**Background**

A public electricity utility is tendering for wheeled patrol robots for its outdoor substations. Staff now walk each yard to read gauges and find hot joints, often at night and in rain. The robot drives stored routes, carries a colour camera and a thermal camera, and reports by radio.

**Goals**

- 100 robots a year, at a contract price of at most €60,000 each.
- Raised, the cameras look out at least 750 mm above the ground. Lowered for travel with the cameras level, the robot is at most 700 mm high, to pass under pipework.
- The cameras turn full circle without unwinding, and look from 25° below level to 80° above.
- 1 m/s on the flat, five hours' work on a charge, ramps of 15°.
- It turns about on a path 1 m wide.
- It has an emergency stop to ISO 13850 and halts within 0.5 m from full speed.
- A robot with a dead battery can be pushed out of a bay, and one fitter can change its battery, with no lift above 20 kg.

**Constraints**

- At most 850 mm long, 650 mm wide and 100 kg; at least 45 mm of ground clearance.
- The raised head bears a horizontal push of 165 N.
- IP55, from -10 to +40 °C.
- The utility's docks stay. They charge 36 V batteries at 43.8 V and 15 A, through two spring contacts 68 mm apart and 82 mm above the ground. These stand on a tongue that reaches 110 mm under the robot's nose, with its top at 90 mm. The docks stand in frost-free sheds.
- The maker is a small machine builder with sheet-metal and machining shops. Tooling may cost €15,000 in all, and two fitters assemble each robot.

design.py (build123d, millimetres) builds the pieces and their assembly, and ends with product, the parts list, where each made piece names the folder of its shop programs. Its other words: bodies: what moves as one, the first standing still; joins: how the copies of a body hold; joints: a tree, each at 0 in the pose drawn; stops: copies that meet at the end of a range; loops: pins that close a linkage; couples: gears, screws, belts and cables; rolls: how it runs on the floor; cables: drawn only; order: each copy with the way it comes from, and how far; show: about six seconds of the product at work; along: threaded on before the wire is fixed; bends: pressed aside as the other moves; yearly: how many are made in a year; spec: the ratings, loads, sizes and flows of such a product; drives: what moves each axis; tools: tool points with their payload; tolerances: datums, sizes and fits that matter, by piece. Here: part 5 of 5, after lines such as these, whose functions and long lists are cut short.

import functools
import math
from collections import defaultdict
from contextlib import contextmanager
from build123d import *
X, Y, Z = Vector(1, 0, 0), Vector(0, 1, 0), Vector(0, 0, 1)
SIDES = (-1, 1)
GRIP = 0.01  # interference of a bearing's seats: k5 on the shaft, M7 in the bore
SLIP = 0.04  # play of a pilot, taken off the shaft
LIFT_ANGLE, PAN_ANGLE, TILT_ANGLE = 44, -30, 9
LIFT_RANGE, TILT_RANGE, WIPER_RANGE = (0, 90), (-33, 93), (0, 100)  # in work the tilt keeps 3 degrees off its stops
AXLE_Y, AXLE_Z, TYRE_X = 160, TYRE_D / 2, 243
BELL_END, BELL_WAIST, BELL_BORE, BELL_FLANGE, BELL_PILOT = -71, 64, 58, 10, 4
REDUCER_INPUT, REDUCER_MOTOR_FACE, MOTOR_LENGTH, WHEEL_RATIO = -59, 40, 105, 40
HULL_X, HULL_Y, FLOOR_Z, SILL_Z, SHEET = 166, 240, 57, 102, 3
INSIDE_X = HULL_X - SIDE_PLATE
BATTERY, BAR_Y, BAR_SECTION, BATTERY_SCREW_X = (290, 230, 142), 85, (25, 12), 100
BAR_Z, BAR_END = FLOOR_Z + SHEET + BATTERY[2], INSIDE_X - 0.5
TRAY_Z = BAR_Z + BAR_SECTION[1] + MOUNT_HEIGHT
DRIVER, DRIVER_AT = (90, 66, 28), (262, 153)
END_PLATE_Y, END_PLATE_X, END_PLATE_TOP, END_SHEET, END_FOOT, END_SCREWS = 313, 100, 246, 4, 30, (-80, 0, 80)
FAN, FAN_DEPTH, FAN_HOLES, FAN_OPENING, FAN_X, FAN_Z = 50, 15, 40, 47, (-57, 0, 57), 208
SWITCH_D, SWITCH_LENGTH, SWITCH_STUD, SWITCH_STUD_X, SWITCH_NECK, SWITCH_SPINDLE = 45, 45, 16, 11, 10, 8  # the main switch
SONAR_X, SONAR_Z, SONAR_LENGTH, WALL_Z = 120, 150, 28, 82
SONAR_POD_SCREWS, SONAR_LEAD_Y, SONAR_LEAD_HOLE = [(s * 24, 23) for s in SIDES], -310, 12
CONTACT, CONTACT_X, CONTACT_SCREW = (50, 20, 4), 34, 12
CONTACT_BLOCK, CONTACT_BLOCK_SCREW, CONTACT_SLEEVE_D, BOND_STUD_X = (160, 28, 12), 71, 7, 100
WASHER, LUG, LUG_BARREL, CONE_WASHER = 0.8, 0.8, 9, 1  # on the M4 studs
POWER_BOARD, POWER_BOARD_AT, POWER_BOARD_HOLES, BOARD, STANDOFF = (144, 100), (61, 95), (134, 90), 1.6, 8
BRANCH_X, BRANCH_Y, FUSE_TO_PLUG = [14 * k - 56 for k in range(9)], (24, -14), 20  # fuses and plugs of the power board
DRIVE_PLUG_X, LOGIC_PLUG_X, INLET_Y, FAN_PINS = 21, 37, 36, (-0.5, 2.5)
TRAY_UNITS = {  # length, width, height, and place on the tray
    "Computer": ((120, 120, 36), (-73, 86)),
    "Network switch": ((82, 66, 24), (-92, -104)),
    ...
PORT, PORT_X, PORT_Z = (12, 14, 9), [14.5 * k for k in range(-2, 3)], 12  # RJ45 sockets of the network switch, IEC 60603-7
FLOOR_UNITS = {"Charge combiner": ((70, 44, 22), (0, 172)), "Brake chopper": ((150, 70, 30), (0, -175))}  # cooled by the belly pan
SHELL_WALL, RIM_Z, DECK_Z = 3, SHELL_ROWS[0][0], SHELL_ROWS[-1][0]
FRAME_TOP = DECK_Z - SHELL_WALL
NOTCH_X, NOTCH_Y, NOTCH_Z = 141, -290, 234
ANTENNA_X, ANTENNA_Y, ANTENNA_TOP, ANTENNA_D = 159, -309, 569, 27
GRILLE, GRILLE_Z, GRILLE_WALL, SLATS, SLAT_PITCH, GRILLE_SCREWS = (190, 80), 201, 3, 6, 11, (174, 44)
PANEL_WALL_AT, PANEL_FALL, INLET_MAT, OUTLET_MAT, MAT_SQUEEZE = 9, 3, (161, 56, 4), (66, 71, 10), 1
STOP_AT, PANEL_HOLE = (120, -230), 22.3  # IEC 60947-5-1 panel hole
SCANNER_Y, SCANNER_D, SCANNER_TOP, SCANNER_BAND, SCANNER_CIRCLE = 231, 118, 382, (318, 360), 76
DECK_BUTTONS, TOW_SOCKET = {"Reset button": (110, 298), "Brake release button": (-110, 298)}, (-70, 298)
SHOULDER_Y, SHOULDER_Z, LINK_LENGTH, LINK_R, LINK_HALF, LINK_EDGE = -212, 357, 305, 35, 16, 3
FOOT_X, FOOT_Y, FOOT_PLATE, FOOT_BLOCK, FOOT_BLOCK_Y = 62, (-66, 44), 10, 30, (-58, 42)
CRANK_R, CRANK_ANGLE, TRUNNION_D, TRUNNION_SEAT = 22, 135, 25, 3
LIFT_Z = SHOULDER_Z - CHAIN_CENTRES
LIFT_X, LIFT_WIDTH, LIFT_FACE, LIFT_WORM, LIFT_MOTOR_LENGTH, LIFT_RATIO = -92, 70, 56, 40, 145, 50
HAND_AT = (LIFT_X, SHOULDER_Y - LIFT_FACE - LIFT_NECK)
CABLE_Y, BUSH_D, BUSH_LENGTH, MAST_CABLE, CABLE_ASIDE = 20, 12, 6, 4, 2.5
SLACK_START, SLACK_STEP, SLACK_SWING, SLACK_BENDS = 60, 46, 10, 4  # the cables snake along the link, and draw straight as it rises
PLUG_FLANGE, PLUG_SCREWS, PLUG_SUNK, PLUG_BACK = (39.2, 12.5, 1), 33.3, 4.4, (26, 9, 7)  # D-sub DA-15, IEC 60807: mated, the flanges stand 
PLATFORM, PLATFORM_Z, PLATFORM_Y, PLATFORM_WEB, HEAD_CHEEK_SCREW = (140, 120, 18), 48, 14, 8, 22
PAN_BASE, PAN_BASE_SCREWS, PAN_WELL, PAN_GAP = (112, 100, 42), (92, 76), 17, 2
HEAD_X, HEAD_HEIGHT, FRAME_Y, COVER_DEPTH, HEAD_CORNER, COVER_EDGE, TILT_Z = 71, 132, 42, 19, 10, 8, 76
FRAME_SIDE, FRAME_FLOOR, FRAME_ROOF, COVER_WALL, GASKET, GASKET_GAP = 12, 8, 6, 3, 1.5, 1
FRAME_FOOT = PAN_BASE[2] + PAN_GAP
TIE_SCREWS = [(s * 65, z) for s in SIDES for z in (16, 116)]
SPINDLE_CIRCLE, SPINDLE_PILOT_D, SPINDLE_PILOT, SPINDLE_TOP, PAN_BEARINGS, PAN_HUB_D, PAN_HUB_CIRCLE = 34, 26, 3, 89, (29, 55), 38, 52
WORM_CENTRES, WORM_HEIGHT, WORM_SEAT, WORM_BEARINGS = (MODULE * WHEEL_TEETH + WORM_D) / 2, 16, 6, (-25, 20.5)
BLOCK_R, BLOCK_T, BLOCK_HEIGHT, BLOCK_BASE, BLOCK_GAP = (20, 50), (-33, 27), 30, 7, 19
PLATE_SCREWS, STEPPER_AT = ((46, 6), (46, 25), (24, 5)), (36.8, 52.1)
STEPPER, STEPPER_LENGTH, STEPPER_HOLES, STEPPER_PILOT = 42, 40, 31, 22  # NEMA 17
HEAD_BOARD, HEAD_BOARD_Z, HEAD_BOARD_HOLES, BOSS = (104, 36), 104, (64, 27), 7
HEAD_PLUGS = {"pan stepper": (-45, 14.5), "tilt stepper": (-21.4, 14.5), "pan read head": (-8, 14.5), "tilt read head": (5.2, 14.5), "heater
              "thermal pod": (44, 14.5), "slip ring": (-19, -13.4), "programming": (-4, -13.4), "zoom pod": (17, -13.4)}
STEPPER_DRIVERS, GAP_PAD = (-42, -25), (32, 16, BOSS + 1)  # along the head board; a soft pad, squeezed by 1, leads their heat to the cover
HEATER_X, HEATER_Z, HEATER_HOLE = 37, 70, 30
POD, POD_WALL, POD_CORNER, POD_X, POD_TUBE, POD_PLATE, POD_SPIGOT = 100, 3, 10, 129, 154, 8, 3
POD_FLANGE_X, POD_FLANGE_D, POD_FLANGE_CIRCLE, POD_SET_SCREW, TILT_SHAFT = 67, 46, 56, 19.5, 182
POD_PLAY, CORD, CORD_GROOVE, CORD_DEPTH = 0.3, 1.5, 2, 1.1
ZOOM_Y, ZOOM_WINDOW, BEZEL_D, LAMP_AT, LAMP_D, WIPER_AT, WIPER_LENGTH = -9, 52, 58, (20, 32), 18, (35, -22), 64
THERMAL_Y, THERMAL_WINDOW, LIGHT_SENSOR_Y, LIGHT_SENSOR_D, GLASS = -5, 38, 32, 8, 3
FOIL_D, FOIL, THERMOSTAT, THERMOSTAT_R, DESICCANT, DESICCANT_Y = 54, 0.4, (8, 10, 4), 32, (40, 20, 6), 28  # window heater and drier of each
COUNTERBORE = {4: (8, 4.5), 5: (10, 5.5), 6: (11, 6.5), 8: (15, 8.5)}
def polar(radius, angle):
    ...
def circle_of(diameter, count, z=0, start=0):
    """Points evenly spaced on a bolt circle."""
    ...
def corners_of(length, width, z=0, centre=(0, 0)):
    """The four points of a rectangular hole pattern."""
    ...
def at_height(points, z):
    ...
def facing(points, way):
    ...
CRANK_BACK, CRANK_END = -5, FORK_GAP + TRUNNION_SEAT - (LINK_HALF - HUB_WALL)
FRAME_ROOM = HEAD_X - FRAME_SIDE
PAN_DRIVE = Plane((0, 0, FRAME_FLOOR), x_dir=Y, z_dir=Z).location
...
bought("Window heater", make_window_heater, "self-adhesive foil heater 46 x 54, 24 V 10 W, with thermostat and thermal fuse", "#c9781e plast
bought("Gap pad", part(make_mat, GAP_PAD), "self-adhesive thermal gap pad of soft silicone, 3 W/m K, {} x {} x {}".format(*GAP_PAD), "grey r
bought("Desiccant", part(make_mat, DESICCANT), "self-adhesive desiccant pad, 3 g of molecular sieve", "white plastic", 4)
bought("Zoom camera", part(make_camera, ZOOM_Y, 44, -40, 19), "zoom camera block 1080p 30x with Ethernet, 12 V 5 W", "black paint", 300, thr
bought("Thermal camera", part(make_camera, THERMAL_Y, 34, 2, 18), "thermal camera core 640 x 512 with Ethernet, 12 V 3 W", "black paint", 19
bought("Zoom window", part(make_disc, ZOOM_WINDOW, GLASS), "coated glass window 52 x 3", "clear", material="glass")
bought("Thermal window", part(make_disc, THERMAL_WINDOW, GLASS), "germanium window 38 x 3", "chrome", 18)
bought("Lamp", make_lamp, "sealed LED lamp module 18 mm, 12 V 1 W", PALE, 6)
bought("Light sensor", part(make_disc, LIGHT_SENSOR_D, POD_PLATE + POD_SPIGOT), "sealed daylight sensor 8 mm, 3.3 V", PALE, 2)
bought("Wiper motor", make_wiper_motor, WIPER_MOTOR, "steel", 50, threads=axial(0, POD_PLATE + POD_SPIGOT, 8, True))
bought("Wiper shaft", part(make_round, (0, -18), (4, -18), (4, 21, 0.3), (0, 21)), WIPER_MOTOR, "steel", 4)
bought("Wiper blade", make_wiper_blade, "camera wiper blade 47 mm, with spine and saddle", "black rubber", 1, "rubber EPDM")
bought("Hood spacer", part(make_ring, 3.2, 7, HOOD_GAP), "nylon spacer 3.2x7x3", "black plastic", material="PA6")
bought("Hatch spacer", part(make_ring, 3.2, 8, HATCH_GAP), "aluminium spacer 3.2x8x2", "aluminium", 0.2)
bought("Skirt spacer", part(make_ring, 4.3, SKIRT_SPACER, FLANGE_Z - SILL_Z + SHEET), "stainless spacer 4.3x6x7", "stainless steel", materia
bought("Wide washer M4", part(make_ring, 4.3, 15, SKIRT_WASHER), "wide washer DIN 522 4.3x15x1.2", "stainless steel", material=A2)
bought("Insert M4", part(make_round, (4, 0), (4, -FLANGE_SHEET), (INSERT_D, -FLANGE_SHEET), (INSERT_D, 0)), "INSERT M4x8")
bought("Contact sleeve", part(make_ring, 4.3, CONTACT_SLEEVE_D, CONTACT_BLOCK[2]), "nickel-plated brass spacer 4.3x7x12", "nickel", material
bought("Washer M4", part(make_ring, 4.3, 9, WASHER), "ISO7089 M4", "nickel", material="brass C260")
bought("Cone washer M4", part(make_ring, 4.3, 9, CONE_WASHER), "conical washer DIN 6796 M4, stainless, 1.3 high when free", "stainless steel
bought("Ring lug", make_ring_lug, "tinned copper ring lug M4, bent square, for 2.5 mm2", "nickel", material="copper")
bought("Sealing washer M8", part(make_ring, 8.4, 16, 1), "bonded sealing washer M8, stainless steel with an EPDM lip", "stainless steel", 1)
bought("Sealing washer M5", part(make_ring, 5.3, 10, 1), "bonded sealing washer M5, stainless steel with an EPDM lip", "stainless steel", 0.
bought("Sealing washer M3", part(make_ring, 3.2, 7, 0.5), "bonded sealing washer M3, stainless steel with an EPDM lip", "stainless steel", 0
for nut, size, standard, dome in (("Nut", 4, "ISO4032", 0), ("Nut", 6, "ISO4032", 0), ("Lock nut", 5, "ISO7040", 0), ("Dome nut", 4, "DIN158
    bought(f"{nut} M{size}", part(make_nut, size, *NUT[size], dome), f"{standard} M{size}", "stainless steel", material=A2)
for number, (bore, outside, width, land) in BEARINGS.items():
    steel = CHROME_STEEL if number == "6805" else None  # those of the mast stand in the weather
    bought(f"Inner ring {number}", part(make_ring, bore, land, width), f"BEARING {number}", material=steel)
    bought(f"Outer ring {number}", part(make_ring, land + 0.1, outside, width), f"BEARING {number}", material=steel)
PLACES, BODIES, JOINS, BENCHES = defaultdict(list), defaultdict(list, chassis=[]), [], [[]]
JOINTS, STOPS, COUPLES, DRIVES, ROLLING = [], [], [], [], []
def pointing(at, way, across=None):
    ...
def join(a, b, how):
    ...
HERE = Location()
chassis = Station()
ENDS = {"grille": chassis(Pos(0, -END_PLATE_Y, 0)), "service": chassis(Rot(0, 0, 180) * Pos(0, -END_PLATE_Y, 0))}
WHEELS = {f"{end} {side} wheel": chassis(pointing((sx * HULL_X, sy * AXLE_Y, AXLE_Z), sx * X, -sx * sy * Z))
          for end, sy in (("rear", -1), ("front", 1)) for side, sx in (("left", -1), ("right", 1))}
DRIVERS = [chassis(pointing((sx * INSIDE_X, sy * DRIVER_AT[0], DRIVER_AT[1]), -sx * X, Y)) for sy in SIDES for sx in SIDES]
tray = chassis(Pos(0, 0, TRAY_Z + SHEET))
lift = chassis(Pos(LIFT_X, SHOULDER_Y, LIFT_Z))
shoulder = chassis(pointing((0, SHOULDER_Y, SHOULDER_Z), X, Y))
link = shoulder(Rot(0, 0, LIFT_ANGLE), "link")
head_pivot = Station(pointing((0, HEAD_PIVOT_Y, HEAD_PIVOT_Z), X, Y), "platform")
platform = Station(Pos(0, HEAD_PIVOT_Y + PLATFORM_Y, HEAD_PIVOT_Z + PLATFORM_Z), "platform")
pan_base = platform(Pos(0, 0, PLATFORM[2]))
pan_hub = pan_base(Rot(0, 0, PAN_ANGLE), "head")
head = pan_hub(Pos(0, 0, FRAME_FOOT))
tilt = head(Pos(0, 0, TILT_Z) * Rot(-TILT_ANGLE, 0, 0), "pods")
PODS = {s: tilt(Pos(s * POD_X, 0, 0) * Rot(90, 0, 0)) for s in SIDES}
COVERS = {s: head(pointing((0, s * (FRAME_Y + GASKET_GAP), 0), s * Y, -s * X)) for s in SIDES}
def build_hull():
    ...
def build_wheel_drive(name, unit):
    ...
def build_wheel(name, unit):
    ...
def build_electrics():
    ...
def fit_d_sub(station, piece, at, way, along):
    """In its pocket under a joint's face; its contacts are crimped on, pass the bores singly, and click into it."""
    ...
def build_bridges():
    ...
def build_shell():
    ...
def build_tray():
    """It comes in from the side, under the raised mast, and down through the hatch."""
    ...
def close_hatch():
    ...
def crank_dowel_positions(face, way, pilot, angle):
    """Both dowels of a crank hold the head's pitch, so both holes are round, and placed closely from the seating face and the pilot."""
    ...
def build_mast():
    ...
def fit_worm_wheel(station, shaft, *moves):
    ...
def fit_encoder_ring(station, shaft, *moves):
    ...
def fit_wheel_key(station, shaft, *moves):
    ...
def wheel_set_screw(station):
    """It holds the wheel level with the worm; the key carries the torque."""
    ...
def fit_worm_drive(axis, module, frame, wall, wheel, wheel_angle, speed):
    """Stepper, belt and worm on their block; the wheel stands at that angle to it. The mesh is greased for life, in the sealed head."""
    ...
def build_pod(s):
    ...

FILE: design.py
def build_head():
    pan_wheel_at = pan_base(Pos(0, 0, FRAME_FOOT + FRAME_FLOOR + WORM_HEIGHT) * Rot(0, 0, 90))
    tilt_wheel_at = tilt(pointing((WORM_HEIGHT - FRAME_ROOM, 0, 0), X, -Y))
    pan_base.fit("Foot seal", Pos(0, 0, CORD / 2 - CORD_DEPTH), Z * 30)
    with platform.group("head", Z * 30):
        frame = head.fit("Head frame", HERE)
        with head.group("pan hub", -Z * 40):
            hub = pan_hub.fit("Pan hub", HERE)  # its flange is bedded in sealant
            lower = pan_hub.bearing("6804", (0, 0, PAN_BEARINGS[0]), Z, "platform", "head", -Z * 30)
            join(pan_hub.fit("Head seal", Pos(0, 0, PAN_BEARINGS[0] - 4), -Z * 20), hub, "press")
        head.screws("Cap screw", 4, 12, circle_of(PAN_HUB_CIRCLE, 4, -6, 45), Z, 40)
        spindle = pan_base.fit("Pan spindle", HERE, -Z * 80)
        upper = pan_hub.bearing("6804", (0, 0, PAN_BEARINGS[1]), Z, "platform", "head", Z * 40)
        join(upper[0], spindle, "glue")  # it slides on, so that nothing is pressed through its balls; retaining compound
        join(upper[1], hub, "press")
        over_the_top = (Z * 30, Vector(polar(110, PAN_ANGLE)))
        fit_wheel_key(pan_wheel_at, spindle, *over_the_top)
        pan_wheel = fit_worm_wheel(pan_wheel_at, spindle, *over_the_top)
        fit_encoder_ring(pan_wheel_at, spindle, *over_the_top)
        wheel_set_screw(pan_wheel_at)
        slip_ring = [pan_base.place("Slip ring stator", Pos(0, 0, SPINDLE_TOP)), pan_hub.place("Slip ring rotor", Pos(0, 0, SPINDLE_TOP))]
        pan_hub.step(slip_ring, Z * 25, Y * 80)
        join(slip_ring[0], spindle, "glue")
        tilt_wheel = fit_worm_wheel(tilt_wheel_at, "Tilt shaft-1", Vector(polar(100, 180 + TILT_ANGLE)))
        with tilt.group("tilt shaft", X * 190):
            shaft = tilt.fit("Tilt shaft", pointing((0, 0, 0), X, -Z))
            fit_encoder_ring(tilt_wheel_at, shaft, -Z * 80)
            fit_wheel_key(tilt_wheel_at, shaft)
            join(tilt.fit("Shaft circlip", pointing((TILT_SEAT, 0, 0), -X), X * 40), shaft, "snap")
            right = head.bearing("6804", (TILT_SEAT, 0, TILT_Z), X, "pods", "head", X * 40)
        left = head.bearing("6804", (-TILT_SEAT, 0, TILT_Z), -X, "pods", "head", -X * 40)  # by a sleeve that presses on both its rings
        for s in SIDES:
            join(head.fit("Head seal", pointing((s * POD_FLANGE_X, 0, TILT_Z), s * X), s * X * 30), frame, "press")
        wheel_set_screw(tilt_wheel_at)
        for (inner, outer), inside, outside in ((lower, spindle, hub), (left, shaft, frame), (right, shaft, frame)):
            join(inner, inside, "press")
            join(outer, outside, "press")
        fit_worm_drive("pan", head(PAN_DRIVE), frame, FRAME_FLOOR, pan_wheel, -PAN_ANGLE, 60)
        fit_worm_drive("tilt", head(TILT_DRIVE), frame, FRAME_SIDE, tilt_wheel, -TILT_ANGLE, 30)
        pan_base.fit("Pan base", HERE, -Z * 50)  # the spindle's flange is bedded on it in sealant
        pan_base.screws("Cap screw", 4, 16, circle_of(SPINDLE_CIRCLE, 4, 7, 45), Z, 30)
        fit_d_sub(pan_base, "Mast plug", (0, 0, 0), -Z, X)
        boss = COVER_DEPTH - COVER_WALL - BOSS
        for s, cover, unit, at, points, thickness, length in ((-1, "Front cover", "Heater", (HEATER_X, HEATER_Z), HEATER_SCREWS, 3, 8),
                                                             (1, "Rear cover", "Head board", (0, HEAD_BOARD_Z), HEAD_BOARD_SCREWS, BOARD, 6)):
            COVERS[s].fit("Cover gasket", Pos(0, 0, -GASKET_GAP), Z * 40)
            COVERS[s].fit("Sealing ring", facing(at_height(TIE_SCREWS, -GASKET_GAP), Z), Z * 40)  # the cover bears on these
            with COVERS[s].group(cover.lower(), Z * 50):
                lid = COVERS[s].fit(cover, HERE)
                if unit == "Head board":
                    join(COVERS[s].fit("Gap pad", pointing((sum(STEPPER_DRIVERS) / 2, HEAD_BOARD_Z, boss + BOSS), -Z, X), -Z * 30), lid, "glue")
                COVERS[s].fit(unit, pointing((*at, boss), -Z, X), -Z * 30)
                COVERS[s].screws("Button screw", 3, length, at_height(points, boss - thickness), Z, 30)
        COVERS[1].screws("Cap screw", 4, 100, at_height(TIE_SCREWS, COVER_DEPTH - 13), -Z, 125)
        for s in SIDES:
            build_pod(s)
    platform.screws("Cap screw", 6, 25, corners_of(*PAN_BASE_SCREWS, COUNTERBORE[6][1]), Z, 130)
    pan_hub.hinge("pan", "platform", "head", (0, 0, FRAME_FOOT), Z)
    tilt.hinge("tilt", "head", "pods", (0, 0, 0), -X, range=[a - TILT_ANGLE for a in TILT_RANGE])


build_hull()
for wheel_name, wheel_unit in WHEELS.items():
    build_wheel_drive(wheel_name, wheel_unit)
build_electrics()
build_bridges()
build_shell()
build_mast()
build_tray()
close_hatch()
build_head()
chassis.fit("Antenna", facing([(s * ANTENNA_X, ANTENNA_Y, NOTCH_Z) for s in SIDES], Z), Z * 80)
for wheel_name, wheel_unit in WHEELS.items():
    build_wheel(wheel_name, wheel_unit)


# The harness; all of it lies inside

CABLES, RED, ORANGE, BLUE, DARK = [], "red rubber", "orange rubber", "blue rubber", "black rubber"


def cable(d, finish, *runs):
    """Each run is a station and the corners of the way on its body; between two runs the cable flexes."""
    through = []
    for station, *corners in runs:
        spots = [Vector(c) for c in corners]
        ways = [(b - a).normalized() for a, b in zip(spots, spots[1:])]
        marks = [(spots[0], ways[0])]
        for corner, before, after in zip(spots[1:], ways, ways[1:]):
            lead = 3.2 * d * math.tan(math.radians(before.get_angle(after)) / 2)
            marks += [(corner - before * lead, before), (corner + after * lead, after)]
        through += [[station.body, station.point(spot), station.way(way)] for spot, way in [*marks, (spots[-1], ways[-1])]]
    CABLES.append({"d": d, "finish": finish, "through": through})


def lay(d, finish, *corners):
    cable(d, finish, (chassis, *corners))


def twin(station, aside, *corners):
    """Lead and return as loose cores, side by side."""
    for s, finish in zip(SIDES, (DARK, RED)):
        cable(1.6, finish, (station, *[Vector(c) + Vector(aside) * s for c in corners]))


def socket(unit, along, side, d, lead=14):
    """Leaves the socket of a unit on the tray or on the floor, toward that end of the robot."""
    units, base = (TRAY_UNITS, TRAY_Z) if unit in TRAY_UNITS else (FLOOR_UNITS, FLOOR_Z)
    (_, _, height), (x, y) = units[unit]
    z = base + SHEET + height + d / 2 + 0.3
    return [(x + along, y + side * 5, z), (x + along, y + side * (5 + lead), z)]


def port(number, lead):
    """Leaves an RJ45 socket of the network switch."""
    (_, width, _), (x, y) = TRAY_UNITS["Network switch"]
    return [(x + PORT_X[number], y + width / 2 + out, TRAY_Z + SHEET + PORT_Z) for out in (-PORT[1], lead)]


def plug(x, y, level, height=0):
    """Rises from a plug of the power board."""
    return [(POWER_BOARD_AT[0] + x, POWER_BOARD_AT[1] + y, z) for z in (TRAY_Z + SHEET + STANDOFF + BOARD + height, level)]


def branch(column, row, level):
    return plug(BRANCH_X[column], BRANCH_Y[row] - FUSE_TO_PLUG, level)


DRIVER_FACE = INSIDE_X - DRIVER[2] - SOCKET


def to_driver(sx, sy, y, x=106, z=DRIVER_AT[1]):
    """Drops beside a wheel's driver and turns into its socket."""
    return [(sx * x, sy * y, 215), (sx * x, sy * y, z), (sx * DRIVER_FACE, sy * y, z)]


def round_the_drivers(finish, along, aside):
    """A chain of cables from the lift driver to all four wheel drivers; a second one lies so far aside."""
    x, z, level = 116 - aside, DRIVER_AT[1] + aside, 226 + aside
    lay(3, finish, *socket("Lift driver", along, -1, 3, 48), (56, -250, level), (84, -286, level), *to_driver(1, -1, 286, x, z))
    for sy in SIDES:
        lay(3, finish, *to_driver(1, sy, 294, x, z)[:0:-1], (x, sy * 290, level + 10 * (sy > 0)), (0, sy * 278, level + 14 * (sy > 0)), (-x, sy * 290, level + 10 * (sy > 0)),
            *to_driver(-1, sy, 294, x, z)[1:])
    lay(3, finish, *to_driver(-1, -1, 236, x, z)[:0:-1], (-x, -250, 190 + aside), (-148, -246, 190 + aside), (-156, -160, 200 + aside), (-156, -120, 234 + aside),
        (-153, 180, 238 + aside), (-x, 244, 234), *to_driver(-1, 1, 244, x, z)[1:])


def wire_power():
    switch, back = FAN_X[2], END_PLATE_Y + PANEL_WALL_AT - SWITCH_LENGTH - SWITCH_STUD
    y, z = BATTERY[1] / 2 + 8, BAR_Z - 9
    into, out = switch - SWITCH_STUD_X, switch + SWITCH_STUD_X
    lay(6, RED, (8, y, z), (8, 170, z), (into, 225, FAN_Z), (into, back, FAN_Z))
    lay(6, RED, (out, back, FAN_Z), (out, 235, FAN_Z), (104, 185, 270), *plug(LOGIC_PLUG_X, INLET_Y - 3.6, 270)[::-1])
    lay(6, DARK, (-8, y, z), (-8, 180, z), (-8, 186, 256), (70, 168, 262), *plug(LOGIC_PLUG_X, INLET_Y + 3.6, 262)[::-1])
    for s in SIDES:
        lay(6, RED, *socket("Contactor", 4 * s - 29, 1, 6, 34), *plug(DRIVE_PLUG_X + 3.6 * s, INLET_Y, 282)[::-1])
    lay(6, RED, *branch(0, 0, 268), (0, 190, 268), (-106, 232, 256), *to_driver(-1, 1, 232)[1:])
    lay(6, RED, *branch(1, 0, 269), (26, 190, 269), (106, 232, 262), *to_driver(1, 1, 232)[1:])
    lay(6, RED, *branch(2, 0, 281), (-10, 18, 279), (-116, 12, 271), (-146, -160, 268), (-146, -256, 232), (-106, -256, 200), *to_driver(-1, -1, 255)[1:])
    lay(6, RED, *branch(3, 0, 270), (155, 76, 270), (155, -150, 262), (146, -215, 218), (106, -248, 204), *to_driver(1, -1, 248)[1:])
    lay(5, RED, *branch(4, 0, 277), (12, 18, 272), *socket("Lift driver", 22, 1, 5, 36)[::-1])
    lay(5, RED, *branch(5, 0, 262), (153, 110, 262), (153, -158, 248), (64, -180, 215), (0, -160, 200), (0, -135, 170), *socket("Brake chopper", 0, 1, 5, 35)[::-1])
    lay(5, RED, *socket("Converter 12 V", 6, 1, 5, 15), (-2, 18, 262), *plug(BRANCH_X[0], BRANCH_Y[1] + 4, 262)[::-1])
    lay(5, RED, *socket("Converter 24 V", 18, 1, 5, 26), *plug(BRANCH_X[5], BRANCH_Y[1] + 4, 270, height=10)[::-1])
    lug = (BOND_STUD_X - LUG_BARREL, HULL_Y - SHEET - LUG_BARREL, WALL_Z)
    lay(2.5, "green rubber", lug, (lug[0], 215, WALL_Z), (lug[0], 215, 250), (106, 160, 256), *plug(LOGIC_PLUG_X, INLET_Y + 3.6, 256)[::-1])


def wire_charging():
    """Dock and socket each have an inlet of their own; the outlet goes to the pack, ahead of the main switch."""
    y, z, lugs = BATTERY[1] / 2 + 8, BAR_Z - 9, HULL_Y - WASHER - LUG_BARREL
    for s, finish in zip(SIDES, (DARK, RED)):
        x = s * (CONTACT_X - CONTACT_SCREW + LUG_BARREL)
        lay(4, finish, (x, lugs, WALL_Z), (x, lugs - 12, WALL_Z), *socket("Charge combiner", s * 24, 1, 4, 18)[::-1])
    back = END_PLATE_Y + PANEL_WALL_AT + GRILLE_WALL - 30
    lay(6, RED, (FAN_X[0], back, FAN_Z), (FAN_X[0], 262, FAN_Z), (-86, 222, 196), (-86, 219, 108), (0, 219, 104), *socket("Charge combiner", 0, 1, 6, 22)[::-1])
    lay(6, RED, *socket("Charge combiner", 0, -1, 6, 24), (0, 143, 140), (0, 196, 150), (0, 196, 205), (-24, 160, z), (-24, y, z))
    lay(3, BLUE, (24, y, z), (24, 156, z), (-16, 158, 240), *socket("Computer", 44, 1, 3, 72)[::-1])

def wire_drives():
    motor_x, motor_y = HULL_X + BELL_END + REDUCER_INPUT + 10, AXLE_Y + REDUCER_MOTOR_FACE + 53
    for sx in SIDES:
        for sy in SIDES:
            for d, finish, z, y in ((6, ORANGE, AXLE_Z + 33.5, 264), (4, DARK, AXLE_Z - 33.5, 276)):
                lay(d, finish, (sx * motor_x, sy * motor_y, z), (sx * 78, sy * motor_y, z), (sx * 104, sy * y, DRIVER_AT[1]), (sx * DRIVER_FACE, sy * y, DRIVER_AT[1]))
    x, y, z = LIFT_X + LIFT_MOTOR_LENGTH, HAND_AT[1], LIFT_Z + LIFT_WORM
    lay(5, ORANGE, *socket("Lift driver", 25, -1, 5, 44), (x + 26, -200, z), (x + 26, y, z), (x, y, z))
    encoder = (LIFT_X - LIFT_WIDTH / 2 - 14, SHOULDER_Y, LIFT_Z + 4)
    lay(3, BLUE, *socket("Lift driver", 2, -1, 3, 37), (-13, -147, 215), (-152, -147, 215), (-152, encoder[1], encoder[2]), encoder)
    lay(3, BLUE, *socket("Computer", 40, -1, 3, 76), *socket("Lift driver", -18, 1, 3, 30)[::-1])
    round_the_drivers(BLUE, 20, 0)


def wire_stop_circuit():
    button = (*STOP_AT, DECK_Z - 36)
    for column, along in ((6, 12), (7, 26)):  # the head's supply, and the relay's own
        lay(4, ORANGE, *branch(column, 1, 286), (POWER_BOARD_AT[0] + BRANCH_X[column], -28, 286), *socket("Safety relay", along, 1, 4, 26)[::-1])
    lay(4, ORANGE, button, (*STOP_AT, 238), (110, -196, 238), *socket("Safety relay", 23, -1, 4, 52)[::-1])
    for along in (34, 39):  # the coil, and the mirror contact's way back
        lay(3, ORANGE, *socket("Safety relay", along, 1, 3, 30), *socket("Contactor", along - 20, -1, 3, 30)[::-1])
    for d, along, lead, into in ((4, -46, 26, 14), (3, -40, 34, 6)):  # the head's supply on its way to the mast, and the drivers' stop lines
        start, end = socket("Safety relay", along, 1, d, lead), socket("Lift driver", into, 1, d, 20)
        lay(d, ORANGE, *start, (end[0][0], *start[1][1:]), *end[::-1])
    round_the_drivers(ORANGE, 16, 3.5)
    (x, y), bottom = DECK_BUTTONS["Reset button"], DECK_Z - 32
    lay(3, ORANGE, (x, y, bottom), (x, y, 246), (x, 262, 250), (146, 160, 276), (146, -34, 276), *socket("Safety relay", 46, 1, 3, 26)[::-1])
    lay(3, DARK, *socket("Safety relay", -34, 1, 3, 50), (-10, 28, 285), *socket("Computer", 52, -1, 3, 24)[::-1])


def wire_brake_release():
    """Converter and tow socket meet on the power board; the button passes their 24 V to the nearest driver, and the orange chain to the others."""
    x, y = DECK_BUTTONS["Brake release button"]
    lay(3, RED, (*TOW_SOCKET, DECK_Z - 30), (*TOW_SOCKET, 248), (-40, 266, 248), (112, 250, 248), (120, 160, 266), *branch(8, 0, 266)[::-1])
    lay(3, RED, *branch(8, 1, 276), (128, 150, 274), (118, 256, 244), (-60, 262, 244), (x + 3, y, 244), (x + 3, y, DECK_Z - 32))
    lay(3, RED, (x - 3, y, DECK_Z - 32), (x - 3, y, 240), *to_driver(-1, 1, 284, 108))


def wire_computing():
    lay(4, ORANGE, *branch(1, 1, 270), *socket("Computer", 46, -1, 4, 34)[::-1])
    lay(3, ORANGE, *branch(2, 1, 258), (6, -4, 258), (-70, -38, 258), *socket("Network switch", 22, 1, 3, 20)[::-1])
    lay(4, BLUE, *port(2, 22), *socket("Computer", -19, -1, 4, 104)[::-1])
    lay(4, BLUE, *port(1, 12), *socket("Radio", 2, -1, 4, 20)[::-1])
    lay(3, DARK, *socket("Computer", 28, -1, 3, 76), (-4, -38, 266), *socket("Inertial unit", 0, 1, 3, 11)[::-1])
    under = (0, SCANNER_Y, FRAME_TOP - 8)
    lay(4, ORANGE, *branch(3, 1, 275), (40, 110, 275), (42, 150, 275), (46, 200, 250), (3, SCANNER_Y, 252), (3, *under[1:]))
    lay(4, BLUE, *port(0, 18), (-146, -30, 256), (-146, 190, 252), (-3, SCANNER_Y, 252), (-3, *under[1:]))
    for s, along, lane in zip(SIDES, (-24, -19), (-141, -137)):
        mouth = (s * ANTENNA_X, ANTENNA_Y, NOTCH_Z - 16)
        way = [(-150, -176, 250), (-150, -262, 240)] if s < 0 else [(lane, -152, 249), (-116, -153, 200), (0, -152, 206), (120, -260, 212)]
        lay(3, DARK, *socket("Radio", along, -1, 3, 30), (lane, -66, 249), *way, (s * 145, -290, 206), (*mouth[:2], 206), mouth)
    lay(3, DARK, *socket("Computer", 16, -1, 3, 30), (-20, 16, 286), (15, -140, 268), (20, -230, FAN_Z), (0, -270, FAN_Z), (0, END_SHEET + FAN_DEPTH - END_PLATE_Y, FAN_Z))
    fan_y, fan_z = END_PLATE_Y - END_SHEET - FAN_DEPTH, FAN_Z + FAN / 2 - 1
    for way in ([(72, 46, 256), (137, 46, 252), (137, 200, 246), (0, 262, fan_z), (0, fan_y, fan_z)],
                [(68, 40, 256), (147, 40, 236), (147, -150, 232), (FAN_X[2] + 8, -262, fan_z), (FAN_X[2] + 8, -fan_y, fan_z)]):
        for s, finish, pin in zip(SIDES, (DARK, RED), FAN_PINS):
            aside = Vector(0.9, 0, -0.9) * s
            lay(1.6, finish, *plug(BRANCH_X[4], BRANCH_Y[1] - FUSE_TO_PLUG + pin, way[0][2] + aside.Z), *[Vector(c) + aside for c in way])
    twin(chassis, (0.3, 0, 0.8), (FAN_X[2] - 6, -fan_y, fan_z), (FAN_X[2] - 6, 12 - fan_y, fan_z), (FAN_X[0], 12 - fan_y, fan_z), (FAN_X[0], -fan_y, fan_z))


def wire_sonars():
    """Each rear sonar has a lead of its own, which its grommet seals; the front ones hang on one chain, under the wheel motors."""
    level = SILL_Z + 12
    _, y, z = (PLACES["Sonar"][0] * Pos(0, 0, -SONAR_LENGTH)).position
    for s, along, lane, way in ((-1, -44, -141, [(-SONAR_X, SONAR_LEAD_Y, 225)]),
                                (1, -48, -155, [(-110, -305, 215), (-110, -305, level), (-90, -298, level), (96, -298, level), (SONAR_X, SONAR_LEAD_Y, level)])):
        lay(3, DARK, *socket("Computer", along, -1, 3, 72), (lane, -44, 262), (lane, -175, 258), (lane, -280, 244), *way, (s * SONAR_X, SONAR_LEAD_Y, z), (s * SONAR_X, y, z))
    _, y, z = (PLACES["Sonar"][2] * Pos(0, 0, -SONAR_LENGTH)).position
    turn = y - 10
    lay(3, DARK, (SONAR_X, y, z), (SONAR_X, turn, z), (SONAR_X, turn, level), (96, 298, level), (-96, 298, level), (-SONAR_X, turn, level), (-SONAR_X, turn, z), (-SONAR_X, y, z))
    lay(3, DARK, *socket("Computer", -44, 1, 3, 72), (-128, 262, 244), (-SONAR_X - 3, turn, 225), (-SONAR_X - 3, turn, z), (-SONAR_X - 3, y, z))


def wire_mast():
    """Supply with CAN, and Ethernet, side by side up to the slip ring; they part at the plugs under the foot and under the head."""
    starts = (socket("Lift driver", 9, -1, 4, 36), [*port(4, 22), (-63, -49, 268), (-52, -98, 268), (-6, -136, 266)])
    back = PLUG_SUNK + PLUG_BACK[2]
    for s, finish, start in zip(SIDES, (ORANGE, BLUE), starts):
        aside = s * CABLE_ASIDE
        y, channel = SHOULDER_Y + CABLE_Y + aside, 12 - LINK_R - aside
        lay(MAST_CABLE, finish, *start, (0, -166, 245 + aside), (0, y, 245 + aside), (0, y, FRAME_TOP - back))
        bends = [(SLACK_START + (k + 0.5) * SLACK_STEP, channel, SIDES[k % 2] * SLACK_SWING) for k in range(SLACK_BENDS)]
        slack = [(SLACK_START, channel, 0), *bends, (SLACK_START + SLACK_BENDS * SLACK_STEP, channel, 0)]
        cable(MAST_CABLE, finish, (chassis, (0, y, FRAME_TOP + back), (0, y, FRAME_TOP + FOOT_BLOCK)),
              (link, (40, channel, 0), *slack, (LINK_LENGTH - 30, channel, 0)), (platform, (0, aside, -PLATFORM_WEB - 1), (0, aside, PLATFORM[2] - back)))
        cable(MAST_CABLE, finish, (pan_base, (0, aside, back), (0, aside, SPINDLE_TOP - 20)))


def board_plug(name, lead=20):
    """Leaves a plug of the head board, in the head's frame."""
    (x, y), face = HEAD_PLUGS[name], FRAME_Y + GASKET_GAP + COVER_DEPTH - COVER_WALL - BOSS - BOARD
    return [(-x, face, HEAD_BOARD_Z - y), (-x, face - lead, HEAD_BOARD_Z - y)]


def wire_head():
    ring = SPINDLE_TOP + 4 - FRAME_FOOT
    cable(3.5, DARK, (head, (0, 0, ring), (0, 0, ring + 12), (54, 0, ring + 9), (54, 26, ring + 14), (54, 26, 117), *board_plug("slip ring", 24)[::-1]))
    motor_y, motor_z, motor_back = STEPPER_AT[0], STEPPER_AT[1], STEPPER_LENGTH - BLOCK_T[1]
    cable(3, ORANGE, (head, *board_plug("pan stepper", 14), (45, motor_y, FRAME_FLOOR + motor_z), (motor_back, motor_y, FRAME_FLOOR + motor_z)))
    cable(3, ORANGE, (head, *board_plug("tilt stepper", 14), (12, 8, 104), (motor_z - FRAME_ROOM, -motor_y, 104), (motor_z - FRAME_ROOM, -motor_y, TILT_Z + motor_back)))
    cable(3, BLUE, (head, *board_plug("pan read head", 12), (28, 36, 88), (28, 30, 60), (28, 30, FRAME_FLOOR + BLOCK_HEIGHT + 4)))
    cable(3, BLUE, (head, *board_plug("tilt read head"), (-4, -10, 100), (BLOCK_HEIGHT + 4 - FRAME_ROOM, -10, 100)))
    cable(3, RED, (head, *board_plug("heater", 16), (10, -5, 112), (HEATER_X + 10, -42, 108), (HEATER_X + 10, -42, HEATER_Z + 18)))
    beside, window = POD_X - 26.5, sum(TILT_WINDOW) / 2
    for s, name, behind, height, back in ((1, "zoom pod", 62, ZOOM_Y, 40), (-1, "thermal pod", 26, THERMAL_Y, -2)):
        loop = [(-16, 18, 108), (-2, 14, 92)] if s > 0 else [(-28, 30, 110), (30, 18, 110), (50, 18, 98)]
        cable(3.5, DARK, (head, *board_plug(name, 14), *loop),
              (tilt, (window - 9 * s, 11, 2 * s), (window + 6 * s, 1, 2 * s), (s * beside, 0, 0), (s * beside, behind, height), (s * POD_X, behind, height), (s * POD_X, back + SOCKET, height)))
        rise = [(0, 0, ring), (0, 0, ring + 11), (24 + 8 * s, 4, ring + 9), (24 + 8 * s, 24, ring + 10), (24 + 8 * s, 24, ring + 22)]
        cable(2.5, BLUE, (head, *rise), (tilt, (window - 2 * s, 12, -2 * s), (window + 9 * s, -2, -2 * s), (s * beside, -3, 0), (s * beside, behind, height - 3),
                                         (s * POD_X, behind, height - 3), (s * POD_X, back + SOCKET, height - 3)))
        for x, y, z in [(k * LAMP_AT[0], LAMP_AT[1], POD_ROOM) for k in SIDES] + [(*WIPER_AT, POD_ROOM - 44)] if s > 0 else [(0, LIGHT_SENSOR_Y, POD_ROOM)]:
            corners = [(x / 5, height, -back - SOCKET), (x / 5, height, -back - 15), (x, y, -back - 15), (x, y, z)]
            if s > 0:
                twin(PODS[s], (0.6, 0.6, 0), *corners)
            else:
                cable(3, RED, (PODS[s], *corners))
        x, y = (0, height + THERMOSTAT_R) if s > 0 else (-THERMOSTAT_R, height)
        twin(PODS[s], (0.6, 0.6, 0), (0, height + 3, -back - SOCKET), (0, height + 3, -back - 20), (x, y, -back - 20), (x, y, POD_ROOM - THERMOSTAT[2]))


for wire in (wire_power, wire_charging, wire_drives, wire_stop_circuit, wire_brake_release, wire_computing, wire_sonars, wire_mast, wire_head):
    wire()


def copies(piece):
    shape = MAKERS[piece]()
    return [place * shape for place in PLACES[piece]]


if __name__ == "__main__":
    assembly = Compound(children=[
        *copies("Belly pan"),  # Belly pan
        *copies("Corner post"),  # Corner post
        *copies("Sill"),  # Sill
        *copies("Sonar pod"),  # Sonar pod
        *copies("Side plate"),  # Side plate
        *copies("Sill gasket"),  # Sill gasket
        *copies("Mast bridge"),  # Mast bridge
        *copies("Tensioner block"),  # Tensioner block
        *copies("Chain shoe"),  # Chain shoe
        *copies("Scanner bridge"),  # Scanner bridge
        *copies("Battery bar"),  # Battery bar
        *copies("Cleat"),  # Cleat
        *copies("Tray"),  # Tray
        *copies("End plate"),  # End plate
        *copies("Contact block"),  # Contact block
        *copies("Charge contact"),  # Charge contact
        *copies("Power board"),  # Power board
        *copies("Shell"),  # Shell
        *copies("Hatch"),  # Hatch
        *copies("Hatch gasket"),  # Hatch gasket
        *copies("Scanner collar"),  # Scanner collar
        *copies("Mast collar"),  # Mast collar

        *copies("Panel collar"),  # Panel collar
        *copies("Antenna plate"),  # Antenna plate
        *copies("Axle cowl"),  # Axle cowl
        *copies("Cowl gasket"),  # Cowl gasket
        *copies("Grille"),  # Grille
        *copies("Service panel"),  # Service panel
        *copies("Bearing housing"),  # Bearing housing
        *copies("Bell"),  # Bell
        *copies("Axle"),  # Axle
        *copies("Seal sleeve"),  # Seal sleeve
        *copies("Hub"),  # Hub
        *copies("Hub cap"),  # Hub cap
        *copies("Inner rim"),  # Inner rim
        *copies("Outer rim"),  # Outer rim
        *copies("Mast foot"),  # Mast foot
        *copies("Cheek gasket"),  # Cheek gasket
        *copies("Mast rest"),  # Mast rest
        *copies("Anchor cheek"),  # Anchor cheek
        *copies("Chain cheek"),  # Chain cheek
        *copies("Chain cover"),  # Chain cover
        *copies("Head cheek"),  # Head cheek
        *copies("Left link"),  # Left link
        *copies("Right link"),  # Right link
        *copies("Crank trunnion"),  # Crank trunnion
        *copies("Idle trunnion"),  # Idle trunnion
        *copies("Live trunnion"),  # Live trunnion
        *copies("Mast sprocket"),  # Mast sprocket
        *copies("Clamp sleeve"),  # Clamp sleeve
        *copies("Levelling rod"),  # Levelling rod
        *copies("Platform"),  # Platform
        *copies("Pan base"),  # Pan base
        *copies("Pan spindle"),  # Pan spindle
        *copies("Pan hub"),  # Pan hub
        *copies("Head frame"),  # Head frame
        *copies("Front cover"),  # Front cover
        *copies("Rear cover"),  # Rear cover
        *copies("Cover gasket"),  # Cover gasket
        *copies("Head board"),  # Head board
        *copies("Worm block"),  # Worm block
        *copies("Motor plate"),  # Motor plate
        *copies("Worm"),  # Worm
        *copies("Tilt shaft"),  # Tilt shaft
        *copies("Pod flange"),  # Pod flange
        *copies("Pod tube"),  # Pod tube
        *copies("Thermal front"),  # Thermal front
        *copies("Zoom front"),  # Zoom front
        *copies("Window bezel"),  # Window bezel
        *copies("Pod back"),  # Pod back
        *copies("Camera sled"),  # Camera sled
        *copies("Hood"),  # Hood
        *copies("Wiper hub"),  # Wiper hub
        *copies("Wiper arm"),  # Wiper arm
        *copies("End flange"),  # End flange
        *copies("Side flange"),  # Side flange
        *copies("Side gasket"),  # Side gasket
        *copies("Tyre"),  # Tyre
        *copies("Servo case"),  # Servo case
        *copies("Servo rotor"),  # Servo rotor
        *copies("Reducer case"),  # Reducer case
        *copies("Reducer input"),  # Reducer input
        *copies("Reducer output"),  # Reducer output
        *copies("Coupling"),  # Coupling
        *copies("Key"),  # Key
        *copies("Wheel key"),  # Wheel key
        *copies("Axle seal"),  # Axle seal
        *copies("Bore circlip"),  # Bore circlip
        *copies("Shaft circlip"),  # Shaft circlip
        *copies("Head seal"),  # Head seal
        *copies("Pod seal"),  # Pod seal
        *copies("Pivot seal"),  # Pivot seal
        *copies("Foot seal"),  # Foot seal
        *copies("Drain valve"),  # Drain valve
        *copies("Deck plug"),  # Deck plug
        *copies("Sealing ring"),  # Sealing ring
        *copies("Lift case"),  # Lift case
        *copies("Lift output"),  # Lift output
        *copies("Lift worm"),  # Lift worm
        *copies("Lift motor case"),  # Lift motor case
        *copies("Lift motor shaft"),  # Lift motor shaft
        *copies("Lift hand shaft"),  # Lift hand shaft
        *copies("Lift encoder"),  # Lift encoder
        *copies("Shaft magnet"),  # Shaft magnet
        *copies("Drive sprocket"),  # Drive sprocket
        *copies("Chain"),  # Chain
        *copies("Journal bush"),  # Journal bush
        *copies("Joint ball"),  # Joint ball
        *copies("Joint ring"),  # Joint ring
        *copies("Friction lining"),  # Friction lining
        *copies("Disc spring"),  # Disc spring
        *copies("Knob"),  # Knob
        *copies("Cable bush"),  # Cable bush
        *copies("Edge grommet"),  # Edge grommet
        *copies("Mast plug"),  # Mast plug
        *copies("Mast socket"),  # Mast socket
        *copies("Battery"),  # Battery
        *copies("Rubber mount"),  # Rubber mount
        *copies("Board pillar"),  # Board pillar
        *copies("Wheel driver"),  # Wheel driver
        *copies("Lift driver"),  # Lift driver
        *copies("Computer"),  # Computer
        *copies("Network switch"),  # Network switch
        *copies("Inertial unit"),  # Inertial unit
        *copies("Radio"),  # Radio
        *copies("Safety relay"),  # Safety relay
        *copies("Contactor"),  # Contactor
        *copies("Converter 24 V"),  # Converter 24 V
        *copies("Converter 12 V"),  # Converter 12 V
        *copies("Charge combiner"),  # Charge combiner
        *copies("Brake chopper"),  # Brake chopper
        *copies("Fan"),  # Fan
        *copies("Inlet filter"),  # Inlet filter
        *copies("Outlet filter"),  # Outlet filter
        *copies("Speaker"),  # Speaker
        *copies("Sonar"),  # Sonar
        *copies("Main switch"),  # Main switch
        *copies("Switch handle"),  # Switch handle
        *copies("Charge socket"),  # Charge socket
        *copies("Tow socket"),  # Tow socket
        *copies("Stop button"),  # Stop button
        *copies("Reset button"),  # Reset button
        *copies("Brake release button"),  # Brake release button
        *copies("Panel nut M22"),  # Panel nut M22
        *copies("Panel nut M16"),  # Panel nut M16
        *copies("Antenna socket"),  # Antenna socket
        *copies("Antenna"),  # Antenna
        *copies("Scanner"),  # Scanner
        *copies("Scanner window"),  # Scanner window
        *copies("Worm wheel"),  # Worm wheel
        *copies("Stepper case"),  # Stepper case
        *copies("Stepper rotor"),  # Stepper rotor
        *copies("Worm pulley"),  # Worm pulley
        *copies("Motor pulley"),  # Motor pulley
        *copies("Belt"),  # Belt
        *copies("Worm shim"),  # Worm shim
        *copies("Encoder ring"),  # Encoder ring
        *copies("Read head"),  # Read head
        *copies("Slip ring stator"),  # Slip ring stator
        *copies("Slip ring rotor"),  # Slip ring rotor
        *copies("Heater"),  # Heater
        *copies("Window heater"),  # Window heater
        *copies("Gap pad"),  # Gap pad
        *copies("Desiccant"),  # Desiccant
        *copies("Zoom camera"),  # Zoom camera
        *copies("Thermal camera"),  # Thermal camera
        *copies("Zoom window"),  # Zoom window
        *copies("Thermal window"),  # Thermal window
        *copies("Lamp"),  # Lamp
        *copies("Light sensor"),  # Light sensor
        *copies("Wiper motor"),  # Wiper motor
        *copies("Wiper shaft"),  # Wiper shaft
        *copies("Wiper blade"),  # Wiper blade
        *copies("Hood spacer"),  # Hood spacer
        *copies("Hatch spacer"),  # Hatch spacer
        *copies("Skirt spacer"),  # Skirt spacer
        *copies("Wide washer M4"),  # Wide washer M4
        *copies("Insert M4"),  # Insert M4
        *copies("Contact sleeve"),  # Contact sleeve
        *copies("Washer M4"),  # Washer M4
        *copies("Cone washer M4"),  # Cone washer M4
        *copies("Ring lug"),  # Ring lug
        *copies("Sealing washer M8"),  # Sealing washer M8
        *copies("Sealing washer M5"),  # Sealing washer M5
        *copies("Sealing washer M3"),  # Sealing washer M3
        *copies("Nut M4"),  # Nut M4
        *copies("Nut M6"),  # Nut M6
        *copies("Lock nut M5"),  # Lock nut M5
        *copies("Dome nut M4"),  # Dome nut M4
        *copies("Inner ring 6205"),  # Inner ring 6205
        *copies("Outer ring 6205"),  # Outer ring 6205
        *copies("Inner ring 6805"),  # Inner ring 6805
        *copies("Outer ring 6805"),  # Outer ring 6805
        *copies("Inner ring 6804"),  # Inner ring 6804
        *copies("Outer ring 6804"),  # Outer ring 6804
        *copies("Inner ring 626"),  # Inner ring 626
        *copies("Outer ring 626"),  # Outer ring 626
        *copies("Button screw M4x8"),  # Button screw M4x8
        *copies("Countersunk screw M4x25"),  # Countersunk screw M4x25
        *copies("Cap screw M4x16"),  # Cap screw M4x16
        *copies("Button screw M4x12"),  # Button screw M4x12
        *copies("Cap screw M5x16"),  # Cap screw M5x16
        *copies("Cap screw M6x25"),  # Cap screw M6x25
        *copies("Set screw M5x12"),  # Set screw M5x12
        *copies("Button screw M5x20"),  # Button screw M5x20
        *copies("Button screw M6x20"),  # Button screw M6x20
        *copies("Button screw M3x10"),  # Button screw M3x10
        *copies("Cap screw M4x12"),  # Cap screw M4x12
        *copies("Button screw M3x8"),  # Button screw M3x8
        *copies("Set screw M4x5"),  # Set screw M4x5
        *copies("Cap screw M6x16"),  # Cap screw M6x16
        *copies("Set screw M6x40"),  # Set screw M6x40
        *copies("Button screw M3x6"),  # Button screw M3x6
        *copies("Dowel 4x16"),  # Dowel 4x16
        *copies("Cap screw M5x20"),  # Cap screw M5x20
        *copies("Button screw M5x12"),  # Button screw M5x12
        *copies("Button screw M8x16"),  # Button screw M8x16
        *copies("Button screw M4x16"),  # Button screw M4x16
        *copies("Cap screw M8x30"),  # Cap screw M8x30
        *copies("Dowel 4x10"),  # Dowel 4x10
        *copies("Cap screw M6x8"),  # Cap screw M6x8
        *copies("Dowel 5x16"),  # Dowel 5x16
        *copies("Cap screw M8x25"),  # Cap screw M8x25
        *copies("Countersunk screw M4x10"),  # Countersunk screw M4x10
        *copies("Cap screw M4x20"),  # Cap screw M4x20
        *copies("Dowel 6x20"),  # Dowel 6x20
        *copies("Countersunk screw M6x20"),  # Countersunk screw M6x20
        *copies("Countersunk screw M3x10"),  # Countersunk screw M3x10
        *copies("Button screw M3x16"),  # Button screw M3x16
        *copies("Set screw M3x4"),  # Set screw M3x4
        *copies("Dowel 4x12"),  # Dowel 4x12
        *copies("Cap screw M4x8"),  # Cap screw M4x8
        *copies("Cap screw M4x100"),  # Cap screw M4x100
        *copies("Dowel 3x12"),  # Dowel 3x12
        *copies("Button screw M4x10"),  # Button screw M4x10
        *copies("Tie rod M4x170"),  # Tie rod M4x170
        *copies("Set screw M5x20"),  # Set screw M5x20
        *copies("Cap screw M8x20"),  # Cap screw M8x20
        *copies("Button screw M5x16"),  # Button screw M5x16
        *copies("Cap screw M8x16"),  # Cap screw M8x16
    ])

product = {
    "name": "Wheeled substation patrol robot",
    "yearly": 100,
    "pieces": PIECES,
    "bodies": BODIES,
    "joins": JOINS,
    "tolerances": {"Crank trunnion": crank_dowel_positions(CRANK_END, -1, TRUNNION_D + GRIP, 0),
                   **{cheek: crank_dowel_positions(TRUNNION_SEAT, 1, TRUNNION_D + SLIP, CRANK_ANGLE) for cheek in ("Anchor cheek", "Head cheek")}},
    "joints": JOINTS,
    "stops": STOPS,
    "loops": [{"between": ["rod", "platform"], "at": head_pivot.point(polar(CRANK_R, CRANK_ANGLE)), "axis": [1, 0, 0]}],
    "couples": COUPLES,
    "drives": DRIVES,
    "tools": [{"on": "Zoom front-1", "at": PODS[1].point((0, ZOOM_Y, POD_FACE)), "payload_kg": 0}],  # it carries nothing but its own cameras
    "rolls": {"along": [0, 1, 0], "wheels": ROLLING},
    "bends": [["Wiper blade-1", "Zoom window-1"], ["Wiper blade-1", "Window bezel-1"], ["Wiper blade-1", "Zoom front-1"]],
    # Supply rails
    # 36 V battery, 50 Ah, 60 A fuse: single cores of 6 mm2, the plus through the main switch, to the power board. Every other load has its return beside its lead.
    # Charging, 43.8 V 15 A, about 4 h: dock contacts and socket each feed a fused ideal diode, so neither is live from the other or from the pack; their common
    # outlet goes to the pack's own charge port. The pack charges with the main switch off, and nothing behind the switch is live then. One wire bonds the hull, on a stud of its own.
    # 36 V drives, 31 A rated and 49 A for seconds: through the contactor, which precharges them, and back on 6 mm2; 15 A fuse and 2 x 1.5 mm2 to each wheel driver,
    # 7.5 A and 2 x 0.75 mm2 to the lift driver; 20 A and 2 x 2.5 mm2 to the brake chopper, which holds the rail under 46 V when the motors feed back.
    # 36 V logic, 4 A: a 5 A fuse to each converter. Each voltage has its own family of plugs, and so has each converter.
    # 24 V, 5 A converter: 4 A fuse, a delayed contact of the safety relay, mast cable, slip ring, head board (3 A with all heaters on); 1 A fuse to the relay
    # itself and its buttons; 3 A fuse and a diode to the brake release (1.2 A, while the head is cut). The tow socket has a 3 A fuse and a diode to the same line.
    # 12 V, 8 A converter: fuses to the computer (3 A), network switch and radio (2 A, the radio's in its Ethernet cable), scanner (2 A) and the three fans (1 A).
    # Head board, from 24 V: 15 W for the gear housing's heater and 10 W for each window's; 12 V 2 A for cameras, lamps and wiper; 3.3 V 0.5 A for its controller, read heads and daylight sensor.
    # Drivers and inputs
    # Wheel motors: each from its own driver, 6 mm cable for phases and brake, 4 mm for the encoder. Lift motor, its brake and encoder: lift driver, 5 mm cable.
    # Upright, the lift drives the link onto its stop with 15 N m, and the worm keeps it there; the lift encoder is zeroed on that stop.
    # CAN, 3 mm cable with 12 V: the pack (charge, current, temperature; a charging current tells that the robot has docked), computer, lift driver, lift encoder,
    # the four wheel drivers; a tee on the lift driver's plug joins it to the mast's supply cable.
    # Stop button: two channels to the safety relay. By the orange 3 mm chain to all five drivers it calls a quick stop at 0.2 g, and 1 s later safe torque off on two
    # channels, which also closes the spring brakes; then the contactor drops and the head is cut. The computer stays on, and reads the relay's state.
    # In reverse, and on slopes with the mast raised, the drivers hold the speed to 0.5 m/s. On slopes over 10 degrees the robot drives only with its mast down,
    # and over 20 it does not raise it: the computer has the slope from the inertial unit, and the mast's angle from the lift encoder.
    # Reset button: to the relay, in series with the contactor's mirror contact, so a welded contactor bars the reset. It is pressed after each stop and at power-up.
    # Brake release button: while it is held, 24 V goes by the same chain to the four wheel brakes, 7 W each, and the stopped robot can be pushed. With a dead
    # pack or converter, any 24 V on the tow socket does the same. The mast needs no power: a 6 mm key winds it through the deck, with 7 N m at most.
    # Computer: sonars (RS-485 with 12 V), inertial unit (USB), speaker; Ethernet by the switch to radio and scanner. Radio: a coaxial cable to each antenna.
    # Video: two Ethernet links share the mast's second cable, pass the slip ring, and go through the tilt shaft straight to the cameras.
    # Mast plugs, 15 ways: 24 V and its return on two each, CAN on two, Ethernet on eight, and the screen.
    # Head board: pan and tilt steppers (a driver and 3 mm cable each; the worms hold them), both read heads, the heater with its fan,
    # and a 3.5 mm cable through the tilt shaft to each pod, for camera, window heater, lamps, wiper and daylight sensor.
    "cables": CABLES,
    "order": BENCHES[0],
    "show": [
        {"move": {"roll": 500}, "seconds": 1.5},
        {"move": {"shoulder": 40, "pan": 100}, "seconds": 1.5},
        {"move": {"tilt": 55, "pan": -60}, "seconds": 1.5},
        {"move": {"wiper": 100, "tilt": -25}, "seconds": 1},
        {"move": {"wiper": 0, "shoulder": -35, "pan": 30, "tilt": -9}, "seconds": 1.5},
    ],
    "spec": {
        "grams": 80000, "volts": 36, "run_hours": 5, "ip": 55, "hot": {"Heater-1": 50, "Window heater-1": 40, "Window heater-2": 40}, "mates": [["Motor plate-1", "NEMA 17"]],
        "loads": [{"on": "Head frame-1", "newtons": 165, "way": [0, 1, 0]}],
    },
}
